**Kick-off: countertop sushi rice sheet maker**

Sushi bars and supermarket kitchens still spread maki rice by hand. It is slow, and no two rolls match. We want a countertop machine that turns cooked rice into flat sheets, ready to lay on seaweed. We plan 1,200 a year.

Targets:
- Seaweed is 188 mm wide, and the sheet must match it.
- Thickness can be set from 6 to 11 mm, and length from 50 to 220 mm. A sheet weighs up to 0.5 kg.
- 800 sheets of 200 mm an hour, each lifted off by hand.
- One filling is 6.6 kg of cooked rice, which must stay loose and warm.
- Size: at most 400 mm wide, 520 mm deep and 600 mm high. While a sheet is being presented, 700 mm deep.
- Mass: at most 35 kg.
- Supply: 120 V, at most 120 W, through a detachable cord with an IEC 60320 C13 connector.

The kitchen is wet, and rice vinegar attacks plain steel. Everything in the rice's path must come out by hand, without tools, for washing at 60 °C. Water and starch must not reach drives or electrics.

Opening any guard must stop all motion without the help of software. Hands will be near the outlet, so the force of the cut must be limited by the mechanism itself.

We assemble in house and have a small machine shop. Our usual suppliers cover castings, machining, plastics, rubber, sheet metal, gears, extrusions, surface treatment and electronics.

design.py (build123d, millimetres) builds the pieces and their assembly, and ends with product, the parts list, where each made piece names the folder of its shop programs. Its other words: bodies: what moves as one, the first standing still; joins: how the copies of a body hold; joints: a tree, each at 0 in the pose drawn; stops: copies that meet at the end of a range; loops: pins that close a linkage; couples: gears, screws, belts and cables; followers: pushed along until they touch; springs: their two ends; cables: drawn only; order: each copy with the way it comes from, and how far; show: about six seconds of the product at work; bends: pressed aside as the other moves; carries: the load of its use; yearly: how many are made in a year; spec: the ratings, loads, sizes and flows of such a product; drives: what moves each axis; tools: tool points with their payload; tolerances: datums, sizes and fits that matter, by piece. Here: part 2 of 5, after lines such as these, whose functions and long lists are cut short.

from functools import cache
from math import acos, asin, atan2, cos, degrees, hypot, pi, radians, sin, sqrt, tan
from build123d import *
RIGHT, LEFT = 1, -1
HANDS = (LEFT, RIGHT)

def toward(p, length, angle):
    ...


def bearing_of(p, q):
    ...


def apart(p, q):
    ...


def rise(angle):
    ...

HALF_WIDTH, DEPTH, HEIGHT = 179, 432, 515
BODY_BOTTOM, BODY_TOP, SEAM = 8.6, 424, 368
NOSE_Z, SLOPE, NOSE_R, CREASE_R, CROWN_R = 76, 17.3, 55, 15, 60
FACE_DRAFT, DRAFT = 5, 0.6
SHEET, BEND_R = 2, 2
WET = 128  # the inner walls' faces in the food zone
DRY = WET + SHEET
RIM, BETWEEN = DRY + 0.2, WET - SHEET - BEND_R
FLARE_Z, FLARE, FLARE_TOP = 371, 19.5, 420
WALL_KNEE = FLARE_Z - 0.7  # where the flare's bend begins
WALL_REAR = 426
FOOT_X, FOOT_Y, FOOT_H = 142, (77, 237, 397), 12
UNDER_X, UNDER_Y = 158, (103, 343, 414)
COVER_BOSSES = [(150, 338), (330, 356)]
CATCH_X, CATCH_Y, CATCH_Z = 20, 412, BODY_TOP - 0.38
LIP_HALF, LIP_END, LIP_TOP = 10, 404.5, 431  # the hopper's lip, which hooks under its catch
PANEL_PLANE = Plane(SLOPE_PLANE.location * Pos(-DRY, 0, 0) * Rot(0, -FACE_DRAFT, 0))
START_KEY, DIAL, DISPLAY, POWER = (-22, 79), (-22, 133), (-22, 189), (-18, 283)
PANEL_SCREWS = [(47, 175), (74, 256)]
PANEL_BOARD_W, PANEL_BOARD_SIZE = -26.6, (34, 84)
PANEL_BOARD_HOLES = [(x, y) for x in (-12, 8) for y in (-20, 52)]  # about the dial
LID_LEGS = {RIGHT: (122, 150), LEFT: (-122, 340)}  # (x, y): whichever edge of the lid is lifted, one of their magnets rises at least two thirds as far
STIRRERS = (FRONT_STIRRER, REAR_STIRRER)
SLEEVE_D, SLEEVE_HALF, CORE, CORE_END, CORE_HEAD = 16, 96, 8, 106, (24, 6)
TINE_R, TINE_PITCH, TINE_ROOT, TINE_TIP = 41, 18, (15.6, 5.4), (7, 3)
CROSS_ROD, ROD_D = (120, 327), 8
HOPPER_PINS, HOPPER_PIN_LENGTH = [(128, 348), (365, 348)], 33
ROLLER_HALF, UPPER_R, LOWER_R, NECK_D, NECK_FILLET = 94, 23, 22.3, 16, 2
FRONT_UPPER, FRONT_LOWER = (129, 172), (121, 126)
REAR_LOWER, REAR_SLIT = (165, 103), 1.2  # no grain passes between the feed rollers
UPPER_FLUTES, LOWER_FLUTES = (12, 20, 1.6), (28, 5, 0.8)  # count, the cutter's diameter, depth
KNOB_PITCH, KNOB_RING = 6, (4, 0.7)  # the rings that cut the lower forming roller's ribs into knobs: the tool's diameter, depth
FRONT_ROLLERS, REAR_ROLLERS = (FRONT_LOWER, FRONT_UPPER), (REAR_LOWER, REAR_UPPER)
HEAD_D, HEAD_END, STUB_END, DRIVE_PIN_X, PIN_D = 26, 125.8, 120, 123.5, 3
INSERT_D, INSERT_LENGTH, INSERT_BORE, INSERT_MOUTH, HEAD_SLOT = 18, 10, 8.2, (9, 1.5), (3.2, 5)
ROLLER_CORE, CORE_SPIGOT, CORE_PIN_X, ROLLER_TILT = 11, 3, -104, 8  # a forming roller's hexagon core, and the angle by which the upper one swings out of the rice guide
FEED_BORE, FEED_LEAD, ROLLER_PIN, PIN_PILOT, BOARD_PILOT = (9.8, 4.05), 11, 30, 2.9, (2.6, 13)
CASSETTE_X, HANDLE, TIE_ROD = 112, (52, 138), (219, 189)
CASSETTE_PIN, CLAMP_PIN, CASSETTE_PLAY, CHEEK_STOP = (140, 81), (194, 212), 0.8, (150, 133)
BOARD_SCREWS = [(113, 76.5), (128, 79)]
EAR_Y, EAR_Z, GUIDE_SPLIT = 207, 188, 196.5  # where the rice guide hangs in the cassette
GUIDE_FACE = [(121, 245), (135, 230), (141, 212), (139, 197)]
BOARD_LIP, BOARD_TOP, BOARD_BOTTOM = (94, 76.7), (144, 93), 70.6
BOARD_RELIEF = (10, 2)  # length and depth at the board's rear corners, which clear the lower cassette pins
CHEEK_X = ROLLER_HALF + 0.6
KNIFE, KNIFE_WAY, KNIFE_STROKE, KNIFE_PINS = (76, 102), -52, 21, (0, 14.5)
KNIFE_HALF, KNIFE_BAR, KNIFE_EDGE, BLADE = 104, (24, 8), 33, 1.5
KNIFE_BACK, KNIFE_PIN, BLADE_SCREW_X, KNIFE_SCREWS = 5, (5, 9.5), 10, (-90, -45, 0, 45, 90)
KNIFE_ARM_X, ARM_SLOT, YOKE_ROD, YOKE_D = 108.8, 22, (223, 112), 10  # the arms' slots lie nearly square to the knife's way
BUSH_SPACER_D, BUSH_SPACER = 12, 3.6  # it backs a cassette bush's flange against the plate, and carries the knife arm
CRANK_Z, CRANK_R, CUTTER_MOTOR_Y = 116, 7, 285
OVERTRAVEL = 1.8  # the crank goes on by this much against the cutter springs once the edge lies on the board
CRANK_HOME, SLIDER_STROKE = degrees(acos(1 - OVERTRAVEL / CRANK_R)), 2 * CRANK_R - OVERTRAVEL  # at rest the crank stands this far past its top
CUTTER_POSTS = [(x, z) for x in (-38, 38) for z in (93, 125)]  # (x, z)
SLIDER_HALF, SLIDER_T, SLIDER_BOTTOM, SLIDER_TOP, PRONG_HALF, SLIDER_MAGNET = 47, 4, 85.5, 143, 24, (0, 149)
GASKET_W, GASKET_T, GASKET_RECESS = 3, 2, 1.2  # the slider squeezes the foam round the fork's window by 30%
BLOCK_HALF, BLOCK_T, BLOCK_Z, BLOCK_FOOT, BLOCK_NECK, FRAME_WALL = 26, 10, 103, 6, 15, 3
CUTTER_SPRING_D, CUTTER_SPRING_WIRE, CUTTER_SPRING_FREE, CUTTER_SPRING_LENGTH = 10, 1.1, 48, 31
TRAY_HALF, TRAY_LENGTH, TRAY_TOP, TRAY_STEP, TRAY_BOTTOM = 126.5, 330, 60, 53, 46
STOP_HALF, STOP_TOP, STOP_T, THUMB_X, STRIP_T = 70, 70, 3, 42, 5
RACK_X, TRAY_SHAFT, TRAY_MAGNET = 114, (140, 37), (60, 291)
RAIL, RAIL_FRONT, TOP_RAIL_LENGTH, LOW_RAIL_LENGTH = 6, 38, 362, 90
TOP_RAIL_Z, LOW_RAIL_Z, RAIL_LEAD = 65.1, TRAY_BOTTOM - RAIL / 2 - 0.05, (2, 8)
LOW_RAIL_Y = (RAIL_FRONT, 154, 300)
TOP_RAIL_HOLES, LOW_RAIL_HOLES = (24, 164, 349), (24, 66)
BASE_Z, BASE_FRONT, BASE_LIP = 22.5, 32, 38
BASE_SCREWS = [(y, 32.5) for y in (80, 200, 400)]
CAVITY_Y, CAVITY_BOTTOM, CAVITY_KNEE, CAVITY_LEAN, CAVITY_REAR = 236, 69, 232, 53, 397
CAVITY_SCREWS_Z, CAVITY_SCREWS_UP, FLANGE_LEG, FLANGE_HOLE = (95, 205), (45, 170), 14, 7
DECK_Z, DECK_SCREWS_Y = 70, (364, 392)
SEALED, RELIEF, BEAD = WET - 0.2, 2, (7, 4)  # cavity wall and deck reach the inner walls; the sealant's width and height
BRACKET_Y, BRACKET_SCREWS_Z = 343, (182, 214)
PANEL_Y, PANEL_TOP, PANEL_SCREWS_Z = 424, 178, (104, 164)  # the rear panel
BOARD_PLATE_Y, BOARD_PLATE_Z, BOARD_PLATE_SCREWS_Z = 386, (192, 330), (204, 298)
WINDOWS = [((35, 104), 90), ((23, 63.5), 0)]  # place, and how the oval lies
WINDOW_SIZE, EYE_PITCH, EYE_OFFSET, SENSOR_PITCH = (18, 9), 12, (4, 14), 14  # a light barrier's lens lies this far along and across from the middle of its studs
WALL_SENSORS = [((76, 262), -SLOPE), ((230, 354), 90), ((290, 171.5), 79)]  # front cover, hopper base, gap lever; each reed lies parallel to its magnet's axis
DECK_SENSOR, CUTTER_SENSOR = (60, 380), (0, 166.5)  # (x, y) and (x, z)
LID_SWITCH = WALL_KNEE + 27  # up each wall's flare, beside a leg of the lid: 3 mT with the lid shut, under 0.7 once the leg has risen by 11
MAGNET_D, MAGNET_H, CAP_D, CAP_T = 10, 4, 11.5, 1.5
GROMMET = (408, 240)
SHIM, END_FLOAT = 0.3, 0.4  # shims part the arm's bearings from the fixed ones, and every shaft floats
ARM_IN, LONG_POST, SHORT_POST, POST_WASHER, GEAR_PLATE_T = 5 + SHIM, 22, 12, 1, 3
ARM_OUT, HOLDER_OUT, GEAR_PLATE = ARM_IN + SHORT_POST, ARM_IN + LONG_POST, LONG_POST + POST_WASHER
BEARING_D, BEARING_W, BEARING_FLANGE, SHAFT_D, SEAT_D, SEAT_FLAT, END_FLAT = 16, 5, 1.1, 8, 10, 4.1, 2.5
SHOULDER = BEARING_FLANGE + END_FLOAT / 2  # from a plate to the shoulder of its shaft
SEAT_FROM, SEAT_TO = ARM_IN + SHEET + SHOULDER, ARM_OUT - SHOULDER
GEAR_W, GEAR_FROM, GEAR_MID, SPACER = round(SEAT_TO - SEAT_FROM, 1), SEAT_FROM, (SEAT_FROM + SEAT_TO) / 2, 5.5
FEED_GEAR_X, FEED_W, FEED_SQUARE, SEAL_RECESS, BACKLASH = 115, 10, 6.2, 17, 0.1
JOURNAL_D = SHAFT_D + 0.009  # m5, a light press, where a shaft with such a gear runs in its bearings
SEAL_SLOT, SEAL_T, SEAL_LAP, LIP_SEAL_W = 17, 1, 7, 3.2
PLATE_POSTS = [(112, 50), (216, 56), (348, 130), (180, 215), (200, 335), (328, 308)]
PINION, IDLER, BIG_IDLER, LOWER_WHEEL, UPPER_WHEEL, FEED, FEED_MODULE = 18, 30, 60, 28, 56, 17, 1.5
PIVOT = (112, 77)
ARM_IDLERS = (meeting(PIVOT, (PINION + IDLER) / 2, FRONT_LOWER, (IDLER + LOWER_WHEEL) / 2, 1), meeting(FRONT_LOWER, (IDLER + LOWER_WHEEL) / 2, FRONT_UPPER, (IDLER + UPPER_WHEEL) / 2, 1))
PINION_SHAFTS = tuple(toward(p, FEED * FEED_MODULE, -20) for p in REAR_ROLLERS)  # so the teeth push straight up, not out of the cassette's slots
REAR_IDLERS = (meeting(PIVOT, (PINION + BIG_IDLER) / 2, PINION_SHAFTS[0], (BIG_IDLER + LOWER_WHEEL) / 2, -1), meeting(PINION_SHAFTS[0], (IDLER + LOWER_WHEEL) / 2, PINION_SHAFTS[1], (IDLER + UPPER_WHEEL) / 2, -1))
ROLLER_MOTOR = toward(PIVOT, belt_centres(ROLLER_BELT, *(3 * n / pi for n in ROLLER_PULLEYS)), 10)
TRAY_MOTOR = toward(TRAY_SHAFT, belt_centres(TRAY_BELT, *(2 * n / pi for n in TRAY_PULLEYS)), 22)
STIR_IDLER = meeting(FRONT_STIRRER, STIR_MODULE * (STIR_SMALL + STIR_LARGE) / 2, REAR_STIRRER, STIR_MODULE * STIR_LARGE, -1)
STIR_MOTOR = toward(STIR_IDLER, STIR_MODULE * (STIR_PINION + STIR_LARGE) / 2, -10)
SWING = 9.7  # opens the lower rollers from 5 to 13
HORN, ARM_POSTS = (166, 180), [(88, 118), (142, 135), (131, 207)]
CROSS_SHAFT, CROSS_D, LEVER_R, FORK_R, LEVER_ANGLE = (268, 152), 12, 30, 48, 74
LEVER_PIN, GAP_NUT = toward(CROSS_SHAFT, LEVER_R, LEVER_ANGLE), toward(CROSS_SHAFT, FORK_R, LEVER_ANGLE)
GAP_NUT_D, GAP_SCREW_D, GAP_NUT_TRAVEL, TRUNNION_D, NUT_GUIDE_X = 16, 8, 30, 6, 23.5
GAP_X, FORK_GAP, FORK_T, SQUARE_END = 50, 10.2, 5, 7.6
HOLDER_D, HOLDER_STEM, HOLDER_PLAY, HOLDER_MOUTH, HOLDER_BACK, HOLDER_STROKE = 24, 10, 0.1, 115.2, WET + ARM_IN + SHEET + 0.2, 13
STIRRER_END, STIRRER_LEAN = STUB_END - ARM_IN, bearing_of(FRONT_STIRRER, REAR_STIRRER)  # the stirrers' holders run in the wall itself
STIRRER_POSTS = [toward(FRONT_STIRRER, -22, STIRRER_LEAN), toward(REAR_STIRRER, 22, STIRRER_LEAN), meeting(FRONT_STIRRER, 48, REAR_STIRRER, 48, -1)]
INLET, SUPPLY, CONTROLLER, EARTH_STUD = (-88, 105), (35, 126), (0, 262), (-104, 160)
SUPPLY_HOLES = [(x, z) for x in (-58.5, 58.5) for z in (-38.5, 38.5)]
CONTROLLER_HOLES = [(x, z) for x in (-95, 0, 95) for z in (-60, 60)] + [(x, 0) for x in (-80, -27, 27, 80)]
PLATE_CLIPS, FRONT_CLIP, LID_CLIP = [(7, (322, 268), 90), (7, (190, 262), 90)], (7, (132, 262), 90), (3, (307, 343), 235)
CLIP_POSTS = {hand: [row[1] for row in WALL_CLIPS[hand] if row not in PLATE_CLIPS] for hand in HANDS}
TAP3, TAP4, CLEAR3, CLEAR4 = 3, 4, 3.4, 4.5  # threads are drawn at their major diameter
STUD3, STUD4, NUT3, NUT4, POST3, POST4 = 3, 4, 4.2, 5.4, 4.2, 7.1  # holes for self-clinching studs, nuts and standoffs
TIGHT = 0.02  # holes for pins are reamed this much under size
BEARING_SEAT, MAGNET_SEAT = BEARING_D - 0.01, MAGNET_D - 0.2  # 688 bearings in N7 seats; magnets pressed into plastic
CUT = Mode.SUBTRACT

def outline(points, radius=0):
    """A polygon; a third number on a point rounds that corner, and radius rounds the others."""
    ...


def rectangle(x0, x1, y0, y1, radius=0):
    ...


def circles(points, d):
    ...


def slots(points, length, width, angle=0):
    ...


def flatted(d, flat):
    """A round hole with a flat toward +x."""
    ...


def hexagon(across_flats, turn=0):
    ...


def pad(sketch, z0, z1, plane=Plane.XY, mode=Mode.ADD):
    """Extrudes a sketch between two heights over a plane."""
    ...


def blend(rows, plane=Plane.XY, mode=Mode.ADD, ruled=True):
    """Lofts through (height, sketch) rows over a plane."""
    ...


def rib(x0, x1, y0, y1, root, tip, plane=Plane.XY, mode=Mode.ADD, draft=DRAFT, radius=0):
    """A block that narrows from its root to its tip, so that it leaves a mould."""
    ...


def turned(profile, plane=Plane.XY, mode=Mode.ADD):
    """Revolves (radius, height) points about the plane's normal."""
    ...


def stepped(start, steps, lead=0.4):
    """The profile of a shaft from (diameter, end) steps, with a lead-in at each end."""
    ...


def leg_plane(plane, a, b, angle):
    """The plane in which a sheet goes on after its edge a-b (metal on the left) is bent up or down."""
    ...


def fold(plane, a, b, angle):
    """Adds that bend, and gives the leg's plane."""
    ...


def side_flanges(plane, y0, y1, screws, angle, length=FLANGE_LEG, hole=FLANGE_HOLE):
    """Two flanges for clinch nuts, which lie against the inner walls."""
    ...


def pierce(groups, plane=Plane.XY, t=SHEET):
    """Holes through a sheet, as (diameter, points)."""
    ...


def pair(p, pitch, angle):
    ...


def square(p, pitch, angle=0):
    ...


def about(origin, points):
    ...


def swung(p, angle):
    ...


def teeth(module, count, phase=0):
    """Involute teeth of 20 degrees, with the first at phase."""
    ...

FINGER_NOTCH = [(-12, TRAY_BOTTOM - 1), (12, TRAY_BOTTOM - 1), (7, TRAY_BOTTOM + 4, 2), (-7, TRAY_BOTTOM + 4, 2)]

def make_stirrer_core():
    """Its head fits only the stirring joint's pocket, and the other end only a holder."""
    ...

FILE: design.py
def tine_section(wide, thick):
    return outline([(-wide / 2, -thick * 0.42), (0, -thick / 2), (wide / 2, -thick * 0.42), (wide / 2 + 0.1, 0), (wide / 2, thick * 0.42), (0, thick / 2), (-wide / 2, thick * 0.42), (-wide / 2 - 0.1, 0)])


def make_stirrer():
    """Moulded over its steel core, along z; the tines are blades that stand edge-on to the rice."""
    r = SLEEVE_D / 2
    with BuildPart() as stirrer:
        turned([(0, -SLEEVE_HALF), (r - 1, -SLEEVE_HALF), (r, 1 - SLEEVE_HALF), (r, STIRRER_END - 1), (r - 1, STIRRER_END), (0, STIRRER_END)])
        for k in range(9):
            at = Plane((0, 0, (k - 4) * TINE_PITCH), (*toward((0, 0), 1, 90 * k + 90), 0), (*toward((0, 0), 1, 90 * k), 0))
            blend([(-TINE_R + 0.2, tine_section(*TINE_TIP)), (0, tine_section(*TINE_ROOT)), (TINE_R - 0.2, tine_section(*TINE_TIP))], at)
        add(make_stirrer_core(), mode=CUT)
    return stirrer.part


GUIDE_BAR = [(210.5, GUIDE_SPLIT), (210.3, 192), (186, 169.2), (189.5, 168.7), (213.3, 191), (213.3, GUIDE_SPLIT)]
GUIDE_SILL = [(GUIDE_FACE[0][0], GUIDE_FACE[-1][1] + 0.4), (143, GUIDE_FACE[-1][1])]  # where the cheeks' halves meet
CHEEK_FRONT = [(137.5, 178), (137.5, 167.5), (116.5, 151.5), (116.5, 140), (129.6, 133), (129.6, 112)]  # between the necks, so that the ends stay shut at every gap
CHEEK_REAR = [(139.5, 91.6), (158, 98), (159, 110), (174.5, 115.5), (175, 150), (186, 160), (213.3, 187), (213.3, GUIDE_SPLIT)]
CHEEK_T = 3.7


def make_rice_guide():
    (front, top), low, rear = GUIDE_FACE[0], GUIDE_FACE[-1][1], CHEEK_REAR[-1][0]
    lean = (rear - front) * rise(DRAFT)
    behind = lambda by: [(y + by, z) for y, z in GUIDE_FACE]
    with BuildPart() as upper:  # front plate and the cheeks' upper halves
        pad(outline([(front, top), *GUIDE_SILL, (rear, low), (rear, top - 1.2)]), -100, 100, Plane.YZ)
        pad(outline([(-CHEEK_X - 4, front), (CHEEK_X + 4, front), (CHEEK_X + 4 - lean, rear), (lean - CHEEK_X - 4, rear)]), low, top, mode=Mode.INTERSECT)
        for face, (near, far), end in ((behind(3), (CHEEK_X, CHEEK_X + lean), rear + 1), (GUIDE_FACE, (CHEEK_X, CHEEK_X - lean), front - 1)):
            with BuildPart(mode=CUT):
                pad(outline([(face[0][0], top + 1), *face, (end, low), (end, top + 1)]), -100, 100, Plane.YZ)
                pad(outline([(-near, front - 1), (near, front - 1), (far, rear + 1), (-far, rear + 1)]), low - 1, top + 1, mode=Mode.INTERSECT)
        for x in (-66, -42, -14, 14, 42, 66):
            pad(outline([*behind(1)[::-1], *behind(-3)]) & rectangle(100, 150, low, top - 1), x - 0.75, x + 0.75, Plane.YZ)
        for y, z in GUIDE_FACE[:-1]:
            pad(outline([(y - 3, z - 1.5), (y + 2, z - 1.6), (y + 2, z - 0.1), (y, z), (y - 3, z - 0.1)]), -CHEEK_X - 0.5, CHEEK_X + 0.5, Plane.YZ)
        for hand in HANDS:
            x0, x1 = sorted((hand * (CHEEK_X + 0.5), hand * 104))
            pad(rectangle(x0, x1, low + 2, top), -front, 3 - front, Plane.XZ)
            pad(rectangle(hand * 100 - 1.2, hand * 100 + 1.2, 213, 229), 3 - front, 5 - front, Plane.XZ)
    tip = min(y for y, _ in CHEEK_FRONT)
    thin = (rear - tip) * rise(DRAFT)
    with BuildPart() as lower:  # the cheeks' tongues between the rollers' shafts
        pad(outline([*GUIDE_SILL[::-1], *CHEEK_FRONT, *CHEEK_REAR[:-1], (rear, low)]), -100, 100, Plane.YZ)
        pad(outline([(thin - CHEEK_X - CHEEK_T, tip), (CHEEK_X + CHEEK_T - thin, tip), (CHEEK_X + CHEEK_T, rear), (-CHEEK_X - CHEEK_T, rear)]), 80, low + 1, mode=Mode.INTERSECT)
        pad(outline([(-CHEEK_X - thin, tip), (CHEEK_X + thin, tip), (CHEEK_X, rear), (-CHEEK_X, rear)]), 80, low + 1, mode=CUT)
        pad(outline(GUIDE_BAR), -CHEEK_X - 1, CHEEK_X + 1, Plane.YZ)
        for hand in HANDS:
            ear = [(CHEEK_X + 2, EAR_Z - 3), (CASSETTE_X - 0.2, EAR_Z - 3), (CASSETTE_X - 0.2, EAR_Z), (CASSETTE_X + 2.2, EAR_Z), (CASSETTE_X + 2.2, EAR_Z - 3), (118, EAR_Z - 3, 1), (118, GUIDE_SPLIT, 3), (CHEEK_X + 2, GUIDE_SPLIT)]
            pad(outline([(hand * x, *rest) for x, *rest in ear]), -EAR_Y - 3, -EAR_Y, Plane.XZ)
    with BuildPart() as guide:
        add(upper.part)
        add(lower.part)
    return guide.part


def cutter_radius(radius, d, depth):
    """How far from a roller's axis the centre of a round hollow lies."""
    return radius + d / 2 - depth


KNOB_RINGS = [KNOB_PITCH * k for k in range(-int(ROLLER_HALF // KNOB_PITCH), int(ROLLER_HALF // KNOB_PITCH) + 1)]
INSERT_SEAT, CORE_SEAT, INSERT_BACK = INSERT_D - 0.1, ROLLER_CORE - 0.1, INSERT_LENGTH - HEAD_END


def roller_blank(radius, forming):
    """Along z; a forming roller's head takes the drive insert."""
    with BuildPart() as blank:
        if forming:
            profile = stepped(-HEAD_END, [(HEAD_D, -113), (NECK_D, -ROLLER_HALF), (2 * radius, ROLLER_HALF), (NECK_D, STUB_END)], 1)
            turned([(r, z, NECK_FILLET if r == NECK_D / 2 and z <= ROLLER_HALF else 0) for r, z in profile])
            r = INSERT_SEAT / 2
            turned([(0, -HEAD_END), (r + 0.4, -HEAD_END), (r, 0.4 - HEAD_END), (r, INSERT_BACK), (0, INSERT_BACK)], mode=CUT)
        else:
            turned(stepped(-ROLLER_HALF, [(2 * radius, ROLLER_HALF)]))
    return blank.part


def roller(radius, flutes, forming, rings=()):
    count, d, depth = flutes
    with BuildPart() as body:
        add(roller_blank(radius, forming))
        if rings:
            with Locations(*((0, 0, z) for z in rings)):
                Torus(cutter_radius(radius, *KNOB_RING), KNOB_RING[0] / 2, mode=CUT)
        with PolarLocations(cutter_radius(radius, d, depth), count):
            Cylinder(d / 2, 2 * ROLLER_HALF + 2, mode=CUT)
        if forming:  # for the core and its pin
            pad(hexagon(CORE_SEAT), INSERT_BACK, STUB_END, mode=CUT)
            pad(circles([(0, CORE_PIN_X)], PIN_PILOT), -NECK_D, NECK_D, Plane.XZ, CUT)
        else:  # one pin holds the middle, so that the roller grows to both sides in the hot wash, and comes back
            pad(flatted(*FEED_BORE), -ROLLER_HALF, ROLLER_HALF, mode=CUT)
            for hand in HANDS:
                turned([(0, hand * ROLLER_HALF), (FEED_LEAD / 2, hand * ROLLER_HALF), (0, hand * (ROLLER_HALF - FEED_LEAD / 2))], mode=CUT)
            blind((radius, 0, 0), (-1, 0, 0), PIN_PILOT, depth + ROLLER_PIN + 0.5)
    return body.part


def make_upper_forming_roller():
    return roller(UPPER_R, UPPER_FLUTES, True)


def make_lower_forming_roller():
    return roller(LOWER_R, LOWER_FLUTES, True, KNOB_RINGS)


def make_upper_feed_roller():
    return roller(UPPER_R, UPPER_FLUTES, False)


def make_lower_feed_roller():
    return roller(LOWER_R, LOWER_FLUTES, False)


def make_drive_insert():
    """Welded to a forming roller's core. It takes the drive shaft's nose and cross pin, and can tilt on them."""
    with BuildPart() as insert:
        turned(stepped(0, [(INSERT_D, INSERT_LENGTH)]))
        pierce([(INSERT_BORE, [(0, 0)])], t=INSERT_LENGTH)
        pierce([(INSERT_MOUTH[0], [(0, 0)])], t=INSERT_MOUTH[1])
        pad(rectangle(-INSERT_D, INSERT_D, -HEAD_SLOT[0] / 2, HEAD_SLOT[0] / 2), 0, HEAD_SLOT[1], mode=CUT)
    return insert.part


def core_blank():
    with BuildPart() as blank:
        corner, spigot, start = ROLLER_CORE / sqrt(3), INSERT_BORE / 2 - 0.02, INSERT_BACK - CORE_SPIGOT
        turned([(0, start), (spigot - 0.3, start), (spigot, start + 0.3), (spigot, INSERT_BACK), (corner - 1.5, INSERT_BACK), (corner, INSERT_BACK + 1.5), (corner, STUB_END - 1.2), (corner - 1.2, STUB_END), (0, STUB_END)])  # the weld lies in the shoulder's chamfer
    return blank.part


def make_roller_core():
    """Hexagon bar: it takes a forming roller's torque and bending off the plastic necks, and its pin keeps the insert in."""
    with BuildPart() as core:
        add(core_blank())
        pad(hexagon(ROLLER_CORE), -HEAD_END, HEAD_END, mode=Mode.INTERSECT)
        pad(circles([(0, CORE_PIN_X)], PIN_D - TIGHT), -NECK_D, NECK_D, Plane.XZ, CUT)
    return core.part


BOARD_SECTION = [(BOARD_LIP[0], BOARD_BOTTOM + 1), (BOARD_LIP[0] + 1, BOARD_BOTTOM), (BOARD_TOP[0], BOARD_BOTTOM), (BOARD_TOP[0], BOARD_TOP[1] - 1), toward(BOARD_TOP, 1, bearing_of(BOARD_TOP, BOARD_LIP)), BOARD_LIP]


def blind(point, way, d, depth, pilot=None, deeper=0):
    """A drilled hole with its point; a tapped one has its pilot hole deeper than the thread."""
    r, plane = (pilot or d) / 2, Plane(point, z_dir=way)
    steps = [(d / 2, depth), (r, depth)] if pilot else []
    turned([(0, 0), (d / 2, 0), *steps, (r, depth + deeper), (0, depth + deeper + r / rise(59))], plane, CUT)


def tapped(point, way, depth=9):
    blind(point, way, TAP4, depth, 3.3, 2.5)


def make_cutting_board():
    (rear, top), (long, deep) = BOARD_TOP, BOARD_RELIEF
    with BuildPart() as board:
        pad(outline(BOARD_SECTION), -CASSETTE_X, CASSETTE_X)
        for hand in HANDS:
            pad(rectangle(rear - long, rear, BOARD_BOTTOM, top), *sorted((hand * CASSETTE_X, hand * (CASSETTE_X - deep))), mode=CUT)
            for p in BOARD_SCREWS:
                blind((*p, hand * CASSETTE_X), (0, 0, -hand), *BOARD_PILOT)
    return board.part


def make_knife_bar():
    """x is the way it cuts, y toward the blade, z across the machine."""
    length, thick = KNIFE_BAR
    with BuildPart() as bar:
        pad(rectangle(-KNIFE_BACK, length - KNIFE_BACK, -thick / 2, thick / 2, 2), -KNIFE_HALF, KNIFE_HALF)
        for hand in HANDS:
            for x in KNIFE_PINS:
                blind((x, 0, hand * KNIFE_HALF), (0, 0, -hand), KNIFE_PIN[0] - TIGHT, KNIFE_PIN[1], KNIFE_PIN[0] - 0.2, 0.5)
        pad(circles([(BLADE_SCREW_X, z) for z in KNIFE_SCREWS], TAP3), -thick, thick, Plane.XZ, CUT)
    return bar.part


BLADE_HALF, BLADE_BEVEL, BLADE_LAND = 100, 20, 0.3


def make_blade():
    with BuildPart() as blade:
        pad(rectangle(0, KNIFE_EDGE, -BLADE_HALF, BLADE_HALF, 1), 0, BLADE)
        run = (BLADE - BLADE_LAND) / rise(BLADE_BEVEL)
        pad(outline([(KNIFE_EDGE, BLADE_LAND), (KNIFE_EDGE, BLADE), (KNIFE_EDGE - run, BLADE)]), -BLADE_HALF - 1, BLADE_HALF + 1, Plane.XZ, CUT)
        pad(slots([(BLADE_SCREW_X, y) for y in KNIFE_SCREWS], CLEAR3 + 2, CLEAR3), 0, BLADE, mode=CUT)  # to set the edge against the board
    return blade.part


def make_cassette_plate():
    (low_y, low_z), (up_y, up_z) = CASSETTE_PIN, CLAMP_PIN
    r = ROD_D / 2 + 0.05
    with BuildPart() as plate:
        pad(outline([(44, 131, 4), (84, 71, 6), (low_y + 10, 71, 1), (low_y + 10, low_z - r - 2.5, 1), (low_y + 4, low_z - r), (low_y - r, low_z - r, r - 0.1), (low_y - r, low_z + r, r - 0.1), (160, low_z + r, 10), (180, low_z + r + 5, 4),
                     (180, 117, 4), (202, 134, 4), (202, 157, 10), (227, 180, 4), (227, 197, 3), (EAR_Y + 3.1, 197, 1), (EAR_Y + 3.1, EAR_Z), (EAR_Y - 0.1, EAR_Z),
                     (EAR_Y - 0.1, up_z - r - 3, 1), (up_y + 5, up_z - r), (up_y - r, up_z - r, r - 0.1), (up_y - r, up_z + r, r - 0.1), (up_y + 5, up_z + r), (EAR_Y - 1, up_z + r + 3, 1), (EAR_Y - 1, up_z + 12, 2), (up_y - 12, up_z + 12, 6),
                     (143, 137, 6), (143, 120, 10), (134, 111, 10), (100, 111, 10), (62, 146, 5), (44, 146, 3)]), 0, SHEET)
        travel = KNIFE_PINS[1] + KNIFE_STROKE + 0.1
        pad(slots([toward(KNIFE, KNIFE_PINS[1] + 0.1 - travel / 2, KNIFE_WAY)], travel + 7.2, 7.2, KNIFE_WAY), 0, SHEET, mode=CUT)
        pierce([(10, REAR_ROLLERS), (CLEAR4, [HANDLE, TIE_ROD]), (3.8, BOARD_SCREWS), (6, [CHEEK_STOP])])
    return plate.part


def make_cheek_stop():
    """It backs a cheek of the rice guide against the rice's pressure."""
    length = CASSETTE_X - CHEEK_X - CHEEK_T + 0.2
    with BuildPart() as stop:
        turned([(0, -SHEET), (2.7, -SHEET), (2.98, 0.3 - SHEET), (2.98, 0), (ROD_D / 2, 0), (ROD_D / 2, length - 2), (ROD_D / 2 - 2, length), (0, length)])
    return stop.part

def make_knife_arm():
    """It dips under the lower forming roller's head, which can be drawn off over it with the knife open."""
    hub, (y, z) = REAR_LOWER, YOKE_ROD
    along = lambda s, side, r: (*toward(toward(KNIFE, s, ARM_SLOT), side, ARM_SLOT + 90), r)
    with BuildPart() as arm:
        pad(outline(about(hub, [along(-22.5, -7, 6), along(3, -7, 6), (104, 92.3, 20), (124, 92.3, 20), (150, 96.3, 10), (158, 93, 6), (174, 93, 10), (y + 7.5, z - 6, 5), (y + 6, z + 7.5, 5), (156, 112.5, 8), (146, 106.5, 10), (122, 101.5, 20), (106, 101.5, 20), along(4, 7, 10), along(-22.5, 7, 6)])), 0, SHEET)
        pad(slots(about(hub, [toward(KNIFE, -7, ARM_SLOT)]), 24, 7.2, ARM_SLOT), 0, SHEET, mode=CUT)
        pierce([(BUSH_SPACER_D + 0.2, [(0, 0)]), (CLEAR4, about(hub, [YOKE_ROD]))])
    return arm.part


def make_tray_stop():
    low, notch = TRAY_BOTTOM, FINGER_NOTCH
    with BuildPart() as stop:
        pad(outline([(-STOP_HALF, low, 2), (-11.3, low), notch[3], notch[2], (11.3, low), (STOP_HALF, low, 2), (STOP_HALF, STOP_TOP - 7, 8), (STOP_HALF - 3, STOP_TOP, 4), (28, STOP_TOP, 3), (28, TRAY_TOP + 0.5, 2),
                     (-28, TRAY_TOP + 0.5, 2), (-28, STOP_TOP, 3), (3 - STOP_HALF, STOP_TOP, 4), (-STOP_HALF, STOP_TOP - 7, 8)]), 0, STOP_T)
        pad(slots([(hand * THUMB_X, low) for hand in HANDS], 2 * (TRAY_STEP - 1 - low) + CLEAR4, CLEAR4, 90), 0, STOP_T, mode=CUT)  # open below: it lifts off the slackened screws
    return stop.part


def make_nut_strip():
    with BuildPart() as strip:
        pad(outline([(-50, -4.6, 2), (-14, -4.6), (-9, -1), (9, -1), (14, -4.6), (50, -4.6, 2), (50, 4.6, 2), (-50, 4.6, 2)]), 0, STRIP_T)
        pierce([(TAP4, [(hand * THUMB_X, 0) for hand in HANDS])], t=STRIP_T)
    return strip.part


def make_window():
    with BuildPart() as window:
        pad(slots([(0, 0)], WINDOW_SIZE[0] - 0.1, WINDOW_SIZE[1] - 0.1), 0, SHEET)
    return window.part


SPLASH_PLATE_T = 3


def slot_cover(up, side, bore, t, rear=1):
    """It swings with the forming rollers, and reaches this far beyond their axes at every gap."""
    way = bearing_of(FRONT_LOWER, FRONT_UPPER)
    corner = lambda p, along, across: toward(toward(p, along, way), across * (side + apart(p, swung(p, SWING))), way + 90)
    with BuildPart() as plate:
        pad(outline(about(PIVOT, [corner(FRONT_LOWER, up[0], 1), corner(FRONT_LOWER, up[0], -1), corner(FRONT_UPPER, up[1], -rear), corner(FRONT_UPPER, up[1], 1)]), 12), 0, t)
        pierce([(bore, about(PIVOT, FRONT_ROLLERS))], t=t)
    return plate.part


def make_splash_plate():
    """It keeps the roller holders' slots in the right wall shut."""
    reach = HOLDER_D / 2 + 4
    return slot_cover((-1.15 * reach, reach), reach - 1, HOLDER_D + 0.2, SPLASH_PLATE_T, 0.98)


def make_seal_plate():
    """Sponge washers press it on the left wall's dry face, over the roller shafts' slots, and the shafts' lip seals run on it."""
    reach = SEAL_SLOT / 2 + SEAL_LAP
    return slot_cover((-reach, reach), reach, SHAFT_D + 0.3, SEAL_T)


# ---------------------------------------------------------------- chassis

CAVITY_PLANE = Plane.XZ.offset(-CAVITY_Y - SHEET)
CAVITY_RUN = (CAVITY_REAR - CAVITY_Y - (SHEET + 2 * BEND_R) * (1 - cos(radians(CAVITY_LEAN)))) / sin(radians(CAVITY_LEAN))
across = lambda y, half=BETWEEN: ((half, y), (-half, y))
HEATER_PLANE = leg_plane(CAVITY_PLANE, *across(CAVITY_KNEE), -CAVITY_LEAN)
CAVITY_TOP = 420.4


def on_cavity_slope(s, out):
    """(y, z) of a point s up the cavity wall's slope, and out from its dry face."""
    return tuple(HEATER_PLANE.from_local_coords((0, CAVITY_KNEE + s, out)))[1:]


CAVITY_SCREWS = [
    *((CAVITY_Y + SHEET + BEND_R + FLANGE_HOLE, z) for z in CAVITY_SCREWS_Z),
    *(on_cavity_slope(s, -BEND_R - FLANGE_HOLE) for s in CAVITY_SCREWS_UP),
]
DECK_SCREWS = [(y, DECK_Z + SHEET + BEND_R + FLANGE_HOLE) for y in DECK_SCREWS_Y]
BRACKET_SCREWS = [(BRACKET_Y + SHEET + BEND_R + FLANGE_HOLE, z) for z in BRACKET_SCREWS_Z]
BOARD_PLATE_SCREWS = [(BOARD_PLATE_Y - BEND_R - FLANGE_HOLE, z) for z in BOARD_PLATE_SCREWS_Z]
WALL_SCREWS = [*BASE_SCREWS, *CAVITY_SCREWS, *DECK_SCREWS, *BRACKET_SCREWS, *BOARD_PLATE_SCREWS]
REAR_PANEL_SCREWS = [(PANEL_Y - BEND_R - FLANGE_HOLE, z) for z in PANEL_SCREWS_Z]
RAIL_SCREWS = [*((RAIL_FRONT + s, TOP_RAIL_Z) for s in TOP_RAIL_HOLES), *((y + s, LOW_RAIL_Z) for y in LOW_RAIL_Y for s in LOW_RAIL_HOLES)]
EYES = [(toward(toward(p, -EYE_OFFSET[0], angle), -EYE_OFFSET[1], angle + 90), angle) for p, angle in WINDOWS]
EYE_STUDS = [q for p, angle in EYES for q in pair(p, EYE_PITCH, angle)]
WALL_SENSOR_STUDS = [q for p, angle in WALL_SENSORS for q in pair(p, SENSOR_PITCH, angle)]
STIR_MOTOR_SCREWS = square(STIR_MOTOR, 32 / sqrt(2), bearing_of(STIR_IDLER, STIR_MOTOR))
FIXED_SHAFTS, FIXED_STUDS = (PIVOT, *PINION_SHAFTS, *STIRRERS), (*REAR_IDLERS, STIR_IDLER)
PAIRED_SEATS = (*FIXED_STUDS, *FIXED_SHAFTS)  # reamed through left wall and gear plate in one pass, before anything is pressed in


def wall_plane(hand):
    return Plane.XY.offset(min(hand, 0) * SHEET)


def inner_wall(hand):
    """Drawn in (y, z); the right wall's wet face, or the left wall's dry one, lies on the sketch plane."""
    plane, low, knee = wall_plane(hand), FOOT_H + SHEET + BEND_R, WALL_KNEE
    front = lambda z: 1 + (z - NOSE_Z) * rise(SLOPE)
    with BuildPart() as wall:
        pad(outline([(1, BODY_BOTTOM + 1, NOSE_R - 1), (WALL_REAR, BODY_BOTTOM + 1), (WALL_REAR, knee), (front(knee), knee), (1, NOSE_Z, CREASE_R)]) & rectangle(0, DEPTH, low, knee), 0, SHEET, plane)
        flare = fold(plane, (WALL_REAR, knee), (front(knee), knee), hand * FLARE)
        top = knee + (FLARE_TOP - FLARE_Z) / cos(radians(FLARE)) - 0.7
        pad(outline([(front(knee), knee), (WALL_REAR, knee), (WALL_REAR, top, 3), (front(top), top, CROWN_R)]), 0, SHEET, flare)
        pierce([(STUD3, pair((LID_LEGS[hand][1], LID_SWITCH), SENSOR_PITCH, 90))], flare)
        foot = fold(plane, (60, low), (421, low), hand * 90)
        out = lambda x: low - (x - DRY - BEND_R)
        pad(outline([(60, low), (60, out(165), 3), (421, out(165), 3), (421, low)]), 0, SHEET, foot)
        pierce([(NUT4, [*((y, out(FOOT_X)) for y in FOOT_Y), *((y, out(UNDER_X)) for y in UNDER_Y)])], foot)
        pierce([(CLEAR4, [*WALL_SCREWS, *REAR_PANEL_SCREWS, CROSS_ROD, *HOPPER_PINS, CASSETTE_PIN, CLAMP_PIN, *COVER_BOSSES]), (TAP3 + 0.1, RAIL_SCREWS), (STUD3, EYE_STUDS), (BEARING_SEAT, [TRAY_SHAFT]), (12, [CROSS_SHAFT]), (20, [GROMMET]), (POST4, CLIP_POSTS[hand])], plane)
        for p, angle in WINDOWS:
            pad(slots([p], *WINDOW_SIZE, angle), 0, SHEET, plane, CUT)
        for p in FRONT_ROLLERS:
            q, width = swung(p, SWING), SEAL_SLOT if hand == LEFT else HOLDER_D + 1.5
            pad(slots([swung(p, SWING / 2)], apart(p, q) + width, width, bearing_of(p, q)), 0, SHEET, plane, CUT)
        if hand == LEFT:
            pierce([(BEARING_SEAT, FIXED_SHAFTS), (6, FIXED_STUDS), (POST4, PLATE_POSTS), (25.1, [STIR_MOTOR]), (CLEAR4, [*STIR_MOTOR_SCREWS, *PANEL_SCREWS])], plane)
            y, z = ROLLER_MOTOR
            pad(rectangle(y - 32, y + 32, z - 30, z + 30, 3), 0, SHEET, plane, CUT)
        else:
            pierce([(CLEAR4, [PIVOT]), (STUD3, WALL_SENSOR_STUDS), (HOLDER_D, STIRRERS), (POST4, STIRRER_POSTS)], plane)
            pad(slots([TRAY_MOTOR], 26.2, 22.2), 0, SHEET, plane, CUT)  # slots to tighten the belt
            pad(slots(square(TRAY_MOTOR, 31), CLEAR3 + 4, CLEAR3), 0, SHEET, plane, CUT)
    return wall.part


def make_left_wall():
    return inner_wall(LEFT)


def make_right_wall():
    return inner_wall(RIGHT)


def make_base():
    edge = BASE_FRONT + SHEET + BEND_R
    with BuildPart() as base:
        pad(rectangle(-BETWEEN, BETWEEN, edge, PANEL_Y - 2), 0, SHEET)
        for y0, y1 in ((edge + 8, TRAY_SHAFT[0] - 18), (TRAY_SHAFT[0] + 18, PANEL_Y - 4)):
            side_flanges(Plane.XY, y0, y1, [y for y, _ in BASE_SCREWS if y0 < y < y1], 90, 13, BASE_SCREWS[0][1] - BASE_Z - SHEET - BEND_R)
        lip = fold(Plane.XY, (-BETWEEN, edge), (BETWEEN, edge), 90)
        tip = edge - (BASE_LIP - BASE_Z - SHEET - BEND_R)
        pad(outline([(-BETWEEN, edge), (-BETWEEN, tip, 2), (BETWEEN, tip, 2), (BETWEEN, edge)]), 0, SHEET, lip)
    return base.part


def sealed_panel(y0, y1, flange_from, flange_to):
    """A panel that reaches both inner walls, but for the stretch where its flanges are folded."""
    half = [(SEALED, y0), (SEALED, flange_from - RELIEF), (BETWEEN, flange_from - RELIEF), (BETWEEN, flange_to + RELIEF), (SEALED, flange_to + RELIEF), (SEALED, y1)]
    return outline([*half, *((-x, y) for x, y in half[::-1])])


def fork_window(grow=0):
    """Where the cutter slider's fork passes through the cavity wall: (x, z, radius) of each corner."""
    x, low, high = PRONG_HALF + 1 + grow, YOKE_ROD[1] - 10 - SLIDER_STROKE - grow, YOKE_ROD[1] + 10 + OVERTRAVEL + grow
    return [(*p, 1 + grow) for p in ((-x, low), (x, low), (x, high), (-x, high))]


def make_slider_gasket():
    with BuildPart() as gasket:  # self-adhesive silicone foam with closed cells and a smooth skin, on which the slider runs
        pad(outline(fork_window(GASKET_W)), 0, GASKET_T)
        pad(outline(fork_window()), 0, GASKET_T, mode=CUT)
    return gasket.part


def make_cavity_wall():
    """It closes the food zone off from the drives."""
    bend = CAVITY_KNEE + CAVITY_RUN
    with BuildPart() as wall:
        flanges = CAVITY_BOTTOM + 8, CAVITY_KNEE - 12
        pad(sealed_panel(CAVITY_BOTTOM, CAVITY_KNEE, *flanges), 0, SHEET, CAVITY_PLANE)
        side_flanges(CAVITY_PLANE, *flanges, CAVITY_SCREWS_Z, -90)
        pierce([(CLEAR4, CUTTER_POSTS), (STUD3, pair(CUTTER_SENSOR, SENSOR_PITCH, 0))], CAVITY_PLANE)
        pad(outline(fork_window()), 0, SHEET, CAVITY_PLANE, CUT)
        slope, flanges = fold(CAVITY_PLANE, *across(CAVITY_KNEE, SEALED), -CAVITY_LEAN), (CAVITY_KNEE + 12, bend - 12)
        pad(sealed_panel(CAVITY_KNEE, bend, *flanges), 0, SHEET, slope)
        side_flanges(slope, *flanges, [CAVITY_KNEE + s for s in CAVITY_SCREWS_UP], -90)
        upright = fold(slope, *across(bend, SEALED), CAVITY_LEAN)
        level = lambda z: z - upright.origin.Z
        top = CAVITY_TOP - SHEET - BEND_R
        half = [(SEALED, bend), (SEALED, level(FLARE_Z)), (SEALED + (top - FLARE_Z) * rise(FLARE), level(top))]
        pad(outline([*half, *((-x, y) for x, y in half[::-1])]), 0, SHEET, upright)
        top = level(top)
        roof = fold(upright, *across(top, 100), -90)
        on_roof = lambda x, y: (x, top + y - CAVITY_REAR - SHEET - BEND_R)
        pad(outline([(100, top), (100, top + 23, 3), (-100, top + 23, 3), (-100, top)]), 0, SHEET, roof)
        pierce([(NUT4, [on_roof(hand * CATCH_X, CATCH_Y) for hand in HANDS])], roof)
    return wall.part


def make_deck():
    flanges = DECK_SCREWS_Y[0] - 14, DECK_SCREWS_Y[1] + 10
    with BuildPart() as deck:  # the roof of the tray's tunnel; the cavity wall hangs below its front edge, and sheds drips
        pad(sealed_panel(CAVITY_Y + SHEET + 0.2, PANEL_Y - 0.2, *flanges), 0, SHEET)
        side_flanges(Plane.XY, *flanges, DECK_SCREWS_Y, 90)
        pierce([(STUD3, pair(DECK_SENSOR, SENSOR_PITCH, 0))])
    return deck.part


def make_gap_bracket():
    low, high = BRACKET_SCREWS_Z[0] - 10, BRACKET_SCREWS_Z[1] + 10
    with BuildPart() as bracket:
        pad(rectangle(-BETWEEN, BETWEEN, low, high), 0, SHEET)
        side_flanges(Plane.XY, low, high, BRACKET_SCREWS_Z, -90)
        pierce([(22.1, [(GAP_X, GAP_NUT[1])]), (CLEAR3, square((GAP_X, GAP_NUT[1]), 31))])
    return bracket.part


def make_nut_guide():
    """Its foot lies under two of the gap motor's screws; its slot takes the sideways push off the lead screw."""
    edge, half, reach = NUT_GUIDE_X - BEND_R, 21, BRACKET_Y - SHEET - BEND_R - GAP_NUT[0]
    root, tip, jaw = edge + reach - TRUNNION_D, edge + reach + GAP_NUT_TRAVEL + TRUNNION_D, TRUNNION_D / 2 + 0.1
    with BuildPart() as guide:
        pad(outline([(10, -half, 2), (edge, -half), (edge, half), (10, half, 2)]), 0, SHEET)
        leg = fold(Plane.XY, (edge, -half), (edge, half), 90)
        side = [(edge, half), (edge + 12, half, 5), (root - 10, 10, 20), (tip, 8.5, 2), (tip, jaw, 1), (root, jaw, 3)]
        pad(outline([*side, *((x, -y, *r) for x, y, *r in side[::-1])]), 0, SHEET, leg)
        pierce([(CLEAR3, [p for p in square((0, 0), 31) if p[0] > 0])])
    return guide.part


def make_board_plate():
    """It carries the controller, whose sockets face the rear cover."""
    low, high = BOARD_PLATE_Z
    with BuildPart() as plate:
        pad(rectangle(-BETWEEN, BETWEEN, low, high), 0, SHEET)
        side_flanges(Plane.XY, low, BOARD_PLATE_SCREWS_Z[1] + 10, BOARD_PLATE_SCREWS_Z, -90)
        pierce([(POST3, [(CONTROLLER[0] + x, CONTROLLER[1] + z) for x, z in CONTROLLER_HOLES])])
    return plate.part


def make_rear_panel():
    with BuildPart() as panel:
        pad(rectangle(-BETWEEN, BETWEEN, BASE_Z + 4, PANEL_TOP), 0, SHEET)
        side_flanges(Plane.XY, PANEL_SCREWS_Z[0] - 10, PANEL_TOP, PANEL_SCREWS_Z, 90)
        x, z = INLET  # cut-out for an IEC 60320 C14 inlet with switch and fuse
        pad(rectangle(x - 13.75, x + 13.75, z - 23.75, z + 23.75, 1.5), 0, SHEET, mode=CUT)
        pierce([(NUT3, pair(INLET, 40, 0)), (CLEAR3, [(SUPPLY[0] + x, SUPPLY[1] + z) for x, z in SUPPLY_HOLES]), (STUD4, [EARTH_STUD])])
    return panel.part


def make_hopper_catch():
    with BuildPart() as catch:  # it stands behind the hopper
        pad(outline([(-30, -7), (30, -7), (30, 7, 3), (-30, 7, 3)]), 0, SHEET)
        leg = fold(Plane.XY, (-30, -7), (30, -7), 90)
        pad(outline([(-30, -7), (-30, -14.5, 3), (30, -14.5, 3), (30, -7)]), 0, SHEET, leg)
        pierce([(CLEAR4, [(hand * CATCH_X, 0) for hand in HANDS])])
        pad(rectangle(-LIP_HALF - 1.5, LIP_HALF + 1.5, -12, -4.5), -1, LIP_TOP + 0.3 - CATCH_Z, mode=CUT)  # the window for the hopper's lip runs through the bend
    return catch.part


PANEL_SHELF = Plane.XY.offset(PANEL_BOARD_W - 10)


def make_panel_bracket():
    """In the control panel's plane."""
    edge = ((PANEL_SHELF.origin.Z + SHEET + BEND_R) * sin(radians(FACE_DRAFT)) - SHEET - BEND_R) / cos(radians(FACE_DRAFT))
    low, high = 100, 202
    with BuildPart() as bracket:
        pad(outline([(edge, low), (edge, high), (-40, high, 3), (-40, low, 3)]), 0, SHEET, PANEL_SHELF)
        leg = fold(PANEL_SHELF, (edge, low), (edge, high), 90 - FACE_DRAFT)
        pad(outline([(edge, low), (edge + 24, low, 3), (edge + 24, high, 3), (edge, high)]), 0, SHEET, leg)
        pierce([(POST3, [(DIAL[0] + x, DIAL[1] + y) for x, y in PANEL_BOARD_HOLES])], PANEL_SHELF)
        pierce([(NUT4, [tuple(leg.to_local_coords(PANEL_PLANE.to_local_coords(Vector(-DRY, *p))))[:2] for p in PANEL_SCREWS])], leg)
    return bracket.part


def rail(length, holes, side):
    """Its front end has a lead-in on the side where the tray runs."""
    deep, long = RAIL_LEAD
    with BuildPart() as bar:
        pad(rectangle(-RAIL / 2, RAIL / 2, -RAIL / 2, RAIL / 2, 1), 0, length)
        pad(outline([(side * (RAIL / 2 - deep), 0), (side * RAIL / 2, 0), (side * RAIL / 2, long)]), -RAIL, RAIL, Plane.XZ, CUT)
        pad(circles([(0, z) for z in holes], TAP3), -RAIL, RAIL, Plane.XZ, CUT)
    return bar.part


def make_top_rail():
    with BuildPart() as bar:
        add(rail(TOP_RAIL_LENGTH, TOP_RAIL_HOLES, -1))
        pad(rectangle(-RAIL, RAIL, -1, RAIL / 2) - circles([(0, RAIL / 2)], RAIL), -RAIL, RAIL, Plane.YZ, CUT)  # its round nose
    return bar.part


def make_low_rail():
    return rail(LOW_RAIL_LENGTH, LOW_RAIL_HOLES, 1)



def make_gear_plate():
    with BuildPart() as plate:
        pad(outline([(98, 42), (358, 42), (358, 150), (340, 318), (198, 346), (168, 310), (168, 205), (98, 100)], 8), 0, GEAR_PLATE_T)
        pierce([(BEARING_SEAT, FIXED_SHAFTS), (6, FIXED_STUDS), (CLEAR4, PLATE_POSTS), (18, [STIR_MOTOR]), (TAP4, [p for _, p, _ in PLATE_CLIPS])], t=GEAR_PLATE_T)
        pad(slots([ROLLER_MOTOR], 42.3, 38.3), 0, GEAR_PLATE_T, mode=CUT)  # NEMA 23 face, slotted to tighten the belt
        pad(slots(square(ROLLER_MOTOR, 47.14), CLEAR4 + 4, CLEAR4), 0, GEAR_PLATE_T, mode=CUT)
    return plate.part


def swing_plate(groups):
    with BuildPart() as plate:
        pad(outline(about(PIVOT, [(98, 63), (126, 63), (138, 112), (177, 175), (174, 189), (137, 216), (123, 216), (86, 152), (78, 118), (90, 92)]), 7), 0, SHEET)
        pierce([(d, about(PIVOT, points)) for d, points in groups])
    return plate.part


def make_inner_arm_plate():
    return swing_plate([(BEARING_SEAT, [PIVOT, *FRONT_ROLLERS]), (6, [*ARM_IDLERS, HORN]), (POST4, ARM_POSTS)])


def make_outer_arm_plate():
    """Its bearing and stud seats are reamed in one pass with the inner arm plate's, before anything is pressed in."""
    return swing_plate([(BEARING_SEAT, [PIVOT, *FRONT_ROLLERS]), (6, ARM_IDLERS), (CLEAR4, ARM_POSTS)])


def make_inner_holder_plate():
    return swing_plate([(10, [PIVOT]), (HOLDER_D, FRONT_ROLLERS), (6, [HORN]), (POST4, ARM_POSTS)])


def make_outer_holder_plate():
    return swing_plate([(10, [PIVOT]), (HOLDER_STEM, FRONT_ROLLERS), (CLEAR4, ARM_POSTS)])


def make_stirrer_holder_plate():
    front, rear, below = STIRRER_POSTS
    corner = lambda p, angle, length=15: toward(p, length, STIRRER_LEAN + angle)
    with BuildPart() as plate:
        pad(outline([corner(front, 125), corner(front, 225), corner(below, -90, 9), corner(rear, -45), corner(rear, 55)], 8), 0, SHEET)
        pierce([(HOLDER_STEM, STIRRERS), (CLEAR4, STIRRER_POSTS)])
    return plate.part


def make_link():
    length = apart(HORN, LEVER_PIN)
    with BuildPart() as link:
        pad(slots([(length / 2, 0)], length + 13, 13), 0, SHEET)
        pierce([(6, [(0, 0), (length, 0)])])
    return link.part


def make_lever():
    with BuildPart() as lever:
        pad(outline([(-10, -10.5, 9), (LEVER_R + 7, -6.5, 6), (LEVER_R + 7, 6.5, 6), (-10, 10.5, 9)]), 0, SHEET)
        half = SQUARE_END / 2 + 0.05
        pad(rectangle(-half, half, -half, half, 0.6), 0, SHEET, mode=CUT)
        pierce([(6, [(LEVER_R, 0)])])
    return lever.part


def make_fork():
    tip, root, jaw = FORK_R + 6, FORK_R - 7, TRUNNION_D / 2 + 0.05
    with BuildPart() as fork:
        pad(outline([(-11.5, -12, 10), (tip, -8.2, 2), (tip, -jaw, 1), (root, -jaw, 3), (root, jaw, 3), (tip, jaw, 1), (tip, 8.2, 2), (-11.5, 12, 10)]), 0, FORK_T)
        pierce([(CROSS_D + 0.1, [(0, 0)])], t=FORK_T)
    return fork.part


def make_cutter_motor_plate():
    with BuildPart() as plate:
        pad(rectangle(-SLIDER_HALF, SLIDER_HALF, CUTTER_POSTS[0][1] - 8, CRANK_Z + 20, 4), 0, SHEET)
        pierce([(CLEAR4, CUTTER_POSTS), (22.1, [(0, CRANK_Z)]), (CLEAR3, square((0, CRANK_Z), 28 / sqrt(2)))])
    return plate.part


SLIDER_Y, CRANK_BEARING_T, FRAME_DEPTH = CAVITY_Y + SHEET + 0.2, 5, BLOCK_T + 0.4
CRANK_D, CRANK_LENGTH, CRANK_SCREW, CRANK_PIN = 26, 27, 20, (8, 7.5)
CRANK_PIN_AT = toward((0, CRANK_Z), CRANK_R, 90 - CRANK_HOME)  # (x, z)
GASKET_HALF = PRONG_HALF + GASKET_W + 3
CUTTER_SPRING_X, CUTTER_SPRING_Z = (BLOCK_NECK + BLOCK_HALF) / 2, BLOCK_Z + BLOCK_FOOT


def make_cutter_slider():
    """In (x, z), with its fork toward +z of the piece. The frame on its back holds the crank block down on a ledge, under the two springs."""
    z, reach = YOKE_ROD[1], SLIDER_Y - YOKE_ROD[0]
    gap, lean = YOKE_D / 2 + 0.1 - reach * rise(DRAFT), FRAME_DEPTH * rise(DRAFT)
    inside, seat, back = BLOCK_HALF + 0.15, CUTTER_SPRING_Z + CUTTER_SPRING_LENGTH, -SLIDER_T - FRAME_DEPTH
    lug = MAGNET_D / 2 + 3
    with BuildPart() as slider:
        pad(rectangle(-SLIDER_HALF, SLIDER_HALF, SLIDER_BOTTOM, SLIDER_TOP + 1, 4) + rectangle(-lug, lug, SLIDER_TOP - lug, SLIDER_MAGNET[1] + lug, lug - 1), -SLIDER_T, 0)
        rib(-GASKET_HALF, GASKET_HALF, SLIDER_BOTTOM - 1, SLIDER_TOP - 2, 0, -GASKET_RECESS, mode=CUT)
        for way in (-1, 1):
            prong = lambda depth, inner, outer: (depth, rectangle(depth * rise(DRAFT) - PRONG_HALF, PRONG_HALF - depth * rise(DRAFT), *sorted((z + way * inner, z + way * outer))))
            flat = reach + 4
            blend([prong(-GASKET_RECESS, gap, gap + SLIDER_T), prong(flat, gap + flat * rise(DRAFT), gap + SLIDER_T - flat * rise(DRAFT)), prong(flat + 8, gap + 2.6, gap + SLIDER_T - (flat + 8) * rise(DRAFT))])
        rib(-inside - FRAME_WALL, inside + FRAME_WALL, SLIDER_BOTTOM + 1, seat + FRAME_WALL, -SLIDER_T, back)
        for low, high in ((SLIDER_BOTTOM - 1, BLOCK_Z - FRAME_WALL), (BLOCK_Z - lean, seat + lean)):
            rib(-inside - lean, inside + lean, low, high, back, -SLIDER_T, mode=CUT)
        rib(-BLOCK_NECK - 0.4, BLOCK_NECK + 0.4, seat - 1, SLIDER_TOP + 1, back, -SLIDER_T, mode=CUT)  # it leaves a seat over each spring
        pad(slots([(x, post + (SLIDER_STROKE - OVERTRAVEL) / 2) for x, post in CUTTER_POSTS], 2 * CRANK_R + 9, 8.4, 90), -SLIDER_T, 0, mode=CUT)
        pad(circles([SLIDER_MAGNET], MAGNET_SEAT), -SLIDER_T, 0, mode=CUT)
    return slider.part


BLOCK_SLOT = (2 * CRANK_R + CRANK_PIN[0] + 0.6, CRANK_PIN[0] + 0.3)


def block_blank(stock=0):
    """In (x, z), with stock on both sides, which is faced off."""
    half = [(BLOCK_HALF, BLOCK_Z, 1), (BLOCK_HALF, CUTTER_SPRING_Z), (BLOCK_NECK, CUTTER_SPRING_Z), (BLOCK_NECK, CRANK_PIN_AT[1] + 9, 3)]
    with BuildPart() as blank:
        pad(outline([*half, *((-x, *rest) for x, *rest in half[::-1])]), -stock, BLOCK_T + stock)
    return blank.part


def make_crank_block():
    """The crank's pin runs in its slot, and the cutter springs stand on its feet."""
    with BuildPart() as block:
        add(block_blank())
        pad(slots([(0, CRANK_PIN_AT[1])], *BLOCK_SLOT), 0, BLOCK_T, mode=CUT)
    return block.part


def make_crank_bearing(stock=0):
    """It takes the knife's force off the motor's shaft, and shuts in the slider with its block and springs. It is faced likewise."""
    with BuildPart() as plate:
        pad(rectangle(-SLIDER_HALF, SLIDER_HALF, CUTTER_POSTS[0][1] - 14, 139, 4), -stock, CRANK_BEARING_T + stock)
        pierce([(8, CUTTER_POSTS), (CRANK_D, [(0, CRANK_Z)])], Plane.XY.offset(-stock), CRANK_BEARING_T + 2 * stock)
    return plate.part


def groove(z, d=6, outer=SHAFT_D, wide=0.7):
    """For a DIN 6799 clip that lies from z up."""
    turned([(d / 2, z - 0.05), (outer, z - 0.05), (outer, z + wide + 0.05), (d / 2, z + wide + 0.05)], mode=CUT)


def flat(x, z0, z1):
    pad(rectangle(x, x + 10, -10, 10), z0, z1, mode=CUT)

def square_end(across_flats, z0, z1):
    half = across_flats / 2
    pad(rectangle(-10, 10, -10, 10) - rectangle(-half, half, -half, half), z0, z1, mode=CUT)


def cross_hole(z, d=PIN_D - TIGHT):
    pad(circles([(0, z)], d), -20, 20, Plane.YZ, CUT)


def tie_rod(length, both=True, d=ROD_D):
    with BuildPart() as rod:
        turned(stepped(0, [(d, length)], 0.5))
        tapped((0, 0, 0), (0, 0, 1))
        if both:
            tapped((0, 0, length), (0, 0, -1))
    return rod.part


def make_cross_rod():
    return tie_rod(2 * WET)


def make_cassette_rod():
    return tie_rod(2 * CASSETTE_X)


def make_yoke_rod():
    return tie_rod(2 * KNIFE_ARM_X, d=YOKE_D)


def make_hopper_pin():
    return tie_rod(HOPPER_PIN_LENGTH, False)


def locating_pin(play):
    """Its cone leads the cassette's plate sideways, on to the shoulder."""
    end, shoulder = WET - CASSETTE_X - 0.2, WET - CASSETTE_X - SHEET - play
    turned([(0, 0), (6.6, 0), (7, 0.4), (7, shoulder - 2), (5, shoulder), (ROD_D / 2, shoulder), (ROD_D / 2, end - 0.4), (ROD_D / 2 - 0.4, end), (0, end)])
    return end


def make_cassette_pin():
    with BuildPart() as pin:
        locating_pin(CASSETTE_PLAY)
        tapped((0, 0, 0), (0, 0, 1))
    return pin.part


def make_clamp_pin():
    """A knob in its end clamps the cassette's left plate on its shoulder."""
    with BuildPart() as pin:
        end = locating_pin(0)
        pad(circles([(0, 0)], TAP4), 0, end, mode=CUT)
    return pin.part


CUTTER_POST = CUTTER_MOTOR_Y - SHEET - CAVITY_Y - SHEET


def make_cutter_post():
    with BuildPart() as post:
        turned(stepped(0, [(8.08, SLIDER_T + FRAME_DEPTH + 0.4 + CRANK_BEARING_T), (12, CUTTER_POST)]))
        tapped((0, 0, 0), (0, 0, 1))
        tapped((0, 0, CUTTER_POST), (0, 0, -1))
    return post.part


def make_crank():
    with BuildPart() as crank:
        turned(stepped(0, [(CRANK_D - 0.08, CRANK_LENGTH)], 0.5))
        blind((0, 0, CRANK_LENGTH), (0, 0, -1), SHAFT_D, 15.5, 7.8, 1)
        blind((CRANK_R, 0, 0), (0, 0, 1), CRANK_PIN[0] - TIGHT, CRANK_PIN[1], CRANK_PIN[0] - 0.2, 0.5)
        pad(circles([(0, CRANK_SCREW)], TAP4), 0, CRANK_D, Plane.YZ, CUT)
    return crank.part


FEED_GEAR_END = -FEED_GEAR_X - FEED_W
FEED_CLIP = FEED_GEAR_END - 0.8


def make_feed_shaft():
    """Along the machine's x; the roller is pressed on over the long flat, and pinned."""
    with BuildPart() as shaft:
        turned(stepped(FEED_CLIP - 1.2, [(6, FEED_GEAR_END + 0.5), (SHAFT_D, -107.3), (SEAT_D, 107.3), (SHAFT_D, FEED_GEAR_X)]))
        groove(FEED_CLIP, 5)
        square_end(FEED_SQUARE, FEED_GEAR_END, -FEED_GEAR_X)
        flat(SEAT_FLAT, -FEED_GEAR_X, FEED_GEAR_X)
        cross_hole(0)
    return shaft.part


PINION_CLIP, JOINT_PIN, JOINT_BACK = FEED_GEAR_X - WET - 0.8, -11, -5.2
SHAFT_END = GEAR_PLATE + BEARING_W - BEARING_FLANGE


def journalled(seat_from, seat_to, end, d):
    """The steps of a shaft with a gear's seat between two journals."""
    return [(SHAFT_D, seat_from - BEARING_W - END_FLOAT), (d, seat_from), (SEAT_D, seat_to), (d, end)][d == SHAFT_D:]


def bay_shaft(start, journal=SHAFT_D):
    turned(stepped(start, journalled(SHEET + SHOULDER, GEAR_PLATE - SHOULDER, SHAFT_END, journal)))


def make_pinion_shaft():
    with BuildPart() as shaft:
        bay_shaft(-15, JOURNAL_D)
        groove(PINION_CLIP)
        flat(END_FLAT, -15, FEED_GEAR_X - WET + GEAR_W + 0.1)
    return shaft.part


def make_stirrer_shaft():
    with BuildPart() as shaft:
        bay_shaft(-16.5)
        flat(SEAT_FLAT, 0, GEAR_PLATE)
        cross_hole(JOINT_PIN)
    return shaft.part


def make_upper_roller_shaft(journal=JOURNAL_D):
    """Its nose tapers from just beyond the cross pin, so that the roller can swing on it; the nose's tip stops the roller against the core."""
    pin, tip = DRIVE_PIN_X - WET, -INSERT_BACK + CORE_SPIGOT + 0.3 - WET
    nose = [(0, tip), (2.4, tip), (3.3, tip + 0.8), (SHAFT_D / 2, pin - 0.7)]
    with BuildPart() as shaft:
        turned([*nose, *stepped(pin, journalled(SEAT_FROM, SEAT_TO, SEAT_TO + BEARING_W, journal), 0.6)[3:]])
        cross_hole(pin)
    return shaft.part


def make_roller_shaft():
    with BuildPart() as shaft:
        add(make_upper_roller_shaft(SHAFT_D))
        flat(SEAT_FLAT, 0, GEAR_PLATE)
    return shaft.part


PULLEY_Z, PIVOT_TEETH = SHAFT_END + 0.4, (SEAT_FROM + 0.2, SEAT_TO - 0.2)
PIVOT_START, PIVOT_END = SHEET + BEARING_FLANGE - BEARING_W, 45


def make_pivot_pinion(journal=SHAFT_D):
    with BuildPart() as shaft:
        turned(stepped(PIVOT_START, [(journal, SEAT_FROM), (10.5, SEAT_TO), (journal, PIVOT_END)]))
        pad(teeth(1, PINION), *PIVOT_TEETH)
        flat(3.5, PULLEY_Z, PIVOT_END)
    return shaft.part


def make_pinion_cap():
    """It is bonded over the pivot bearing's wet end, and shuts off the pinion's bare steel."""
    r, outer = BEARING_D / 2 + 0.025, BEARING_D / 2 + 0.8
    with BuildPart() as cap:
        turned([(0, 3), (r, 3), (r, 0.2), (r + 0.2, 0), (outer, 0), (outer, 4), (outer - 2, 6), (0, 6)])
    return cap.part


def stud(length):
    with BuildPart() as pin:
        turned(stepped(-SHEET, [(6.02, 0), (SEAT_D, length), (5.97, length + SHEET)], 0.3))
    return pin.part


def make_short_stud():
    return stud(ARM_OUT - ARM_IN - SHEET)
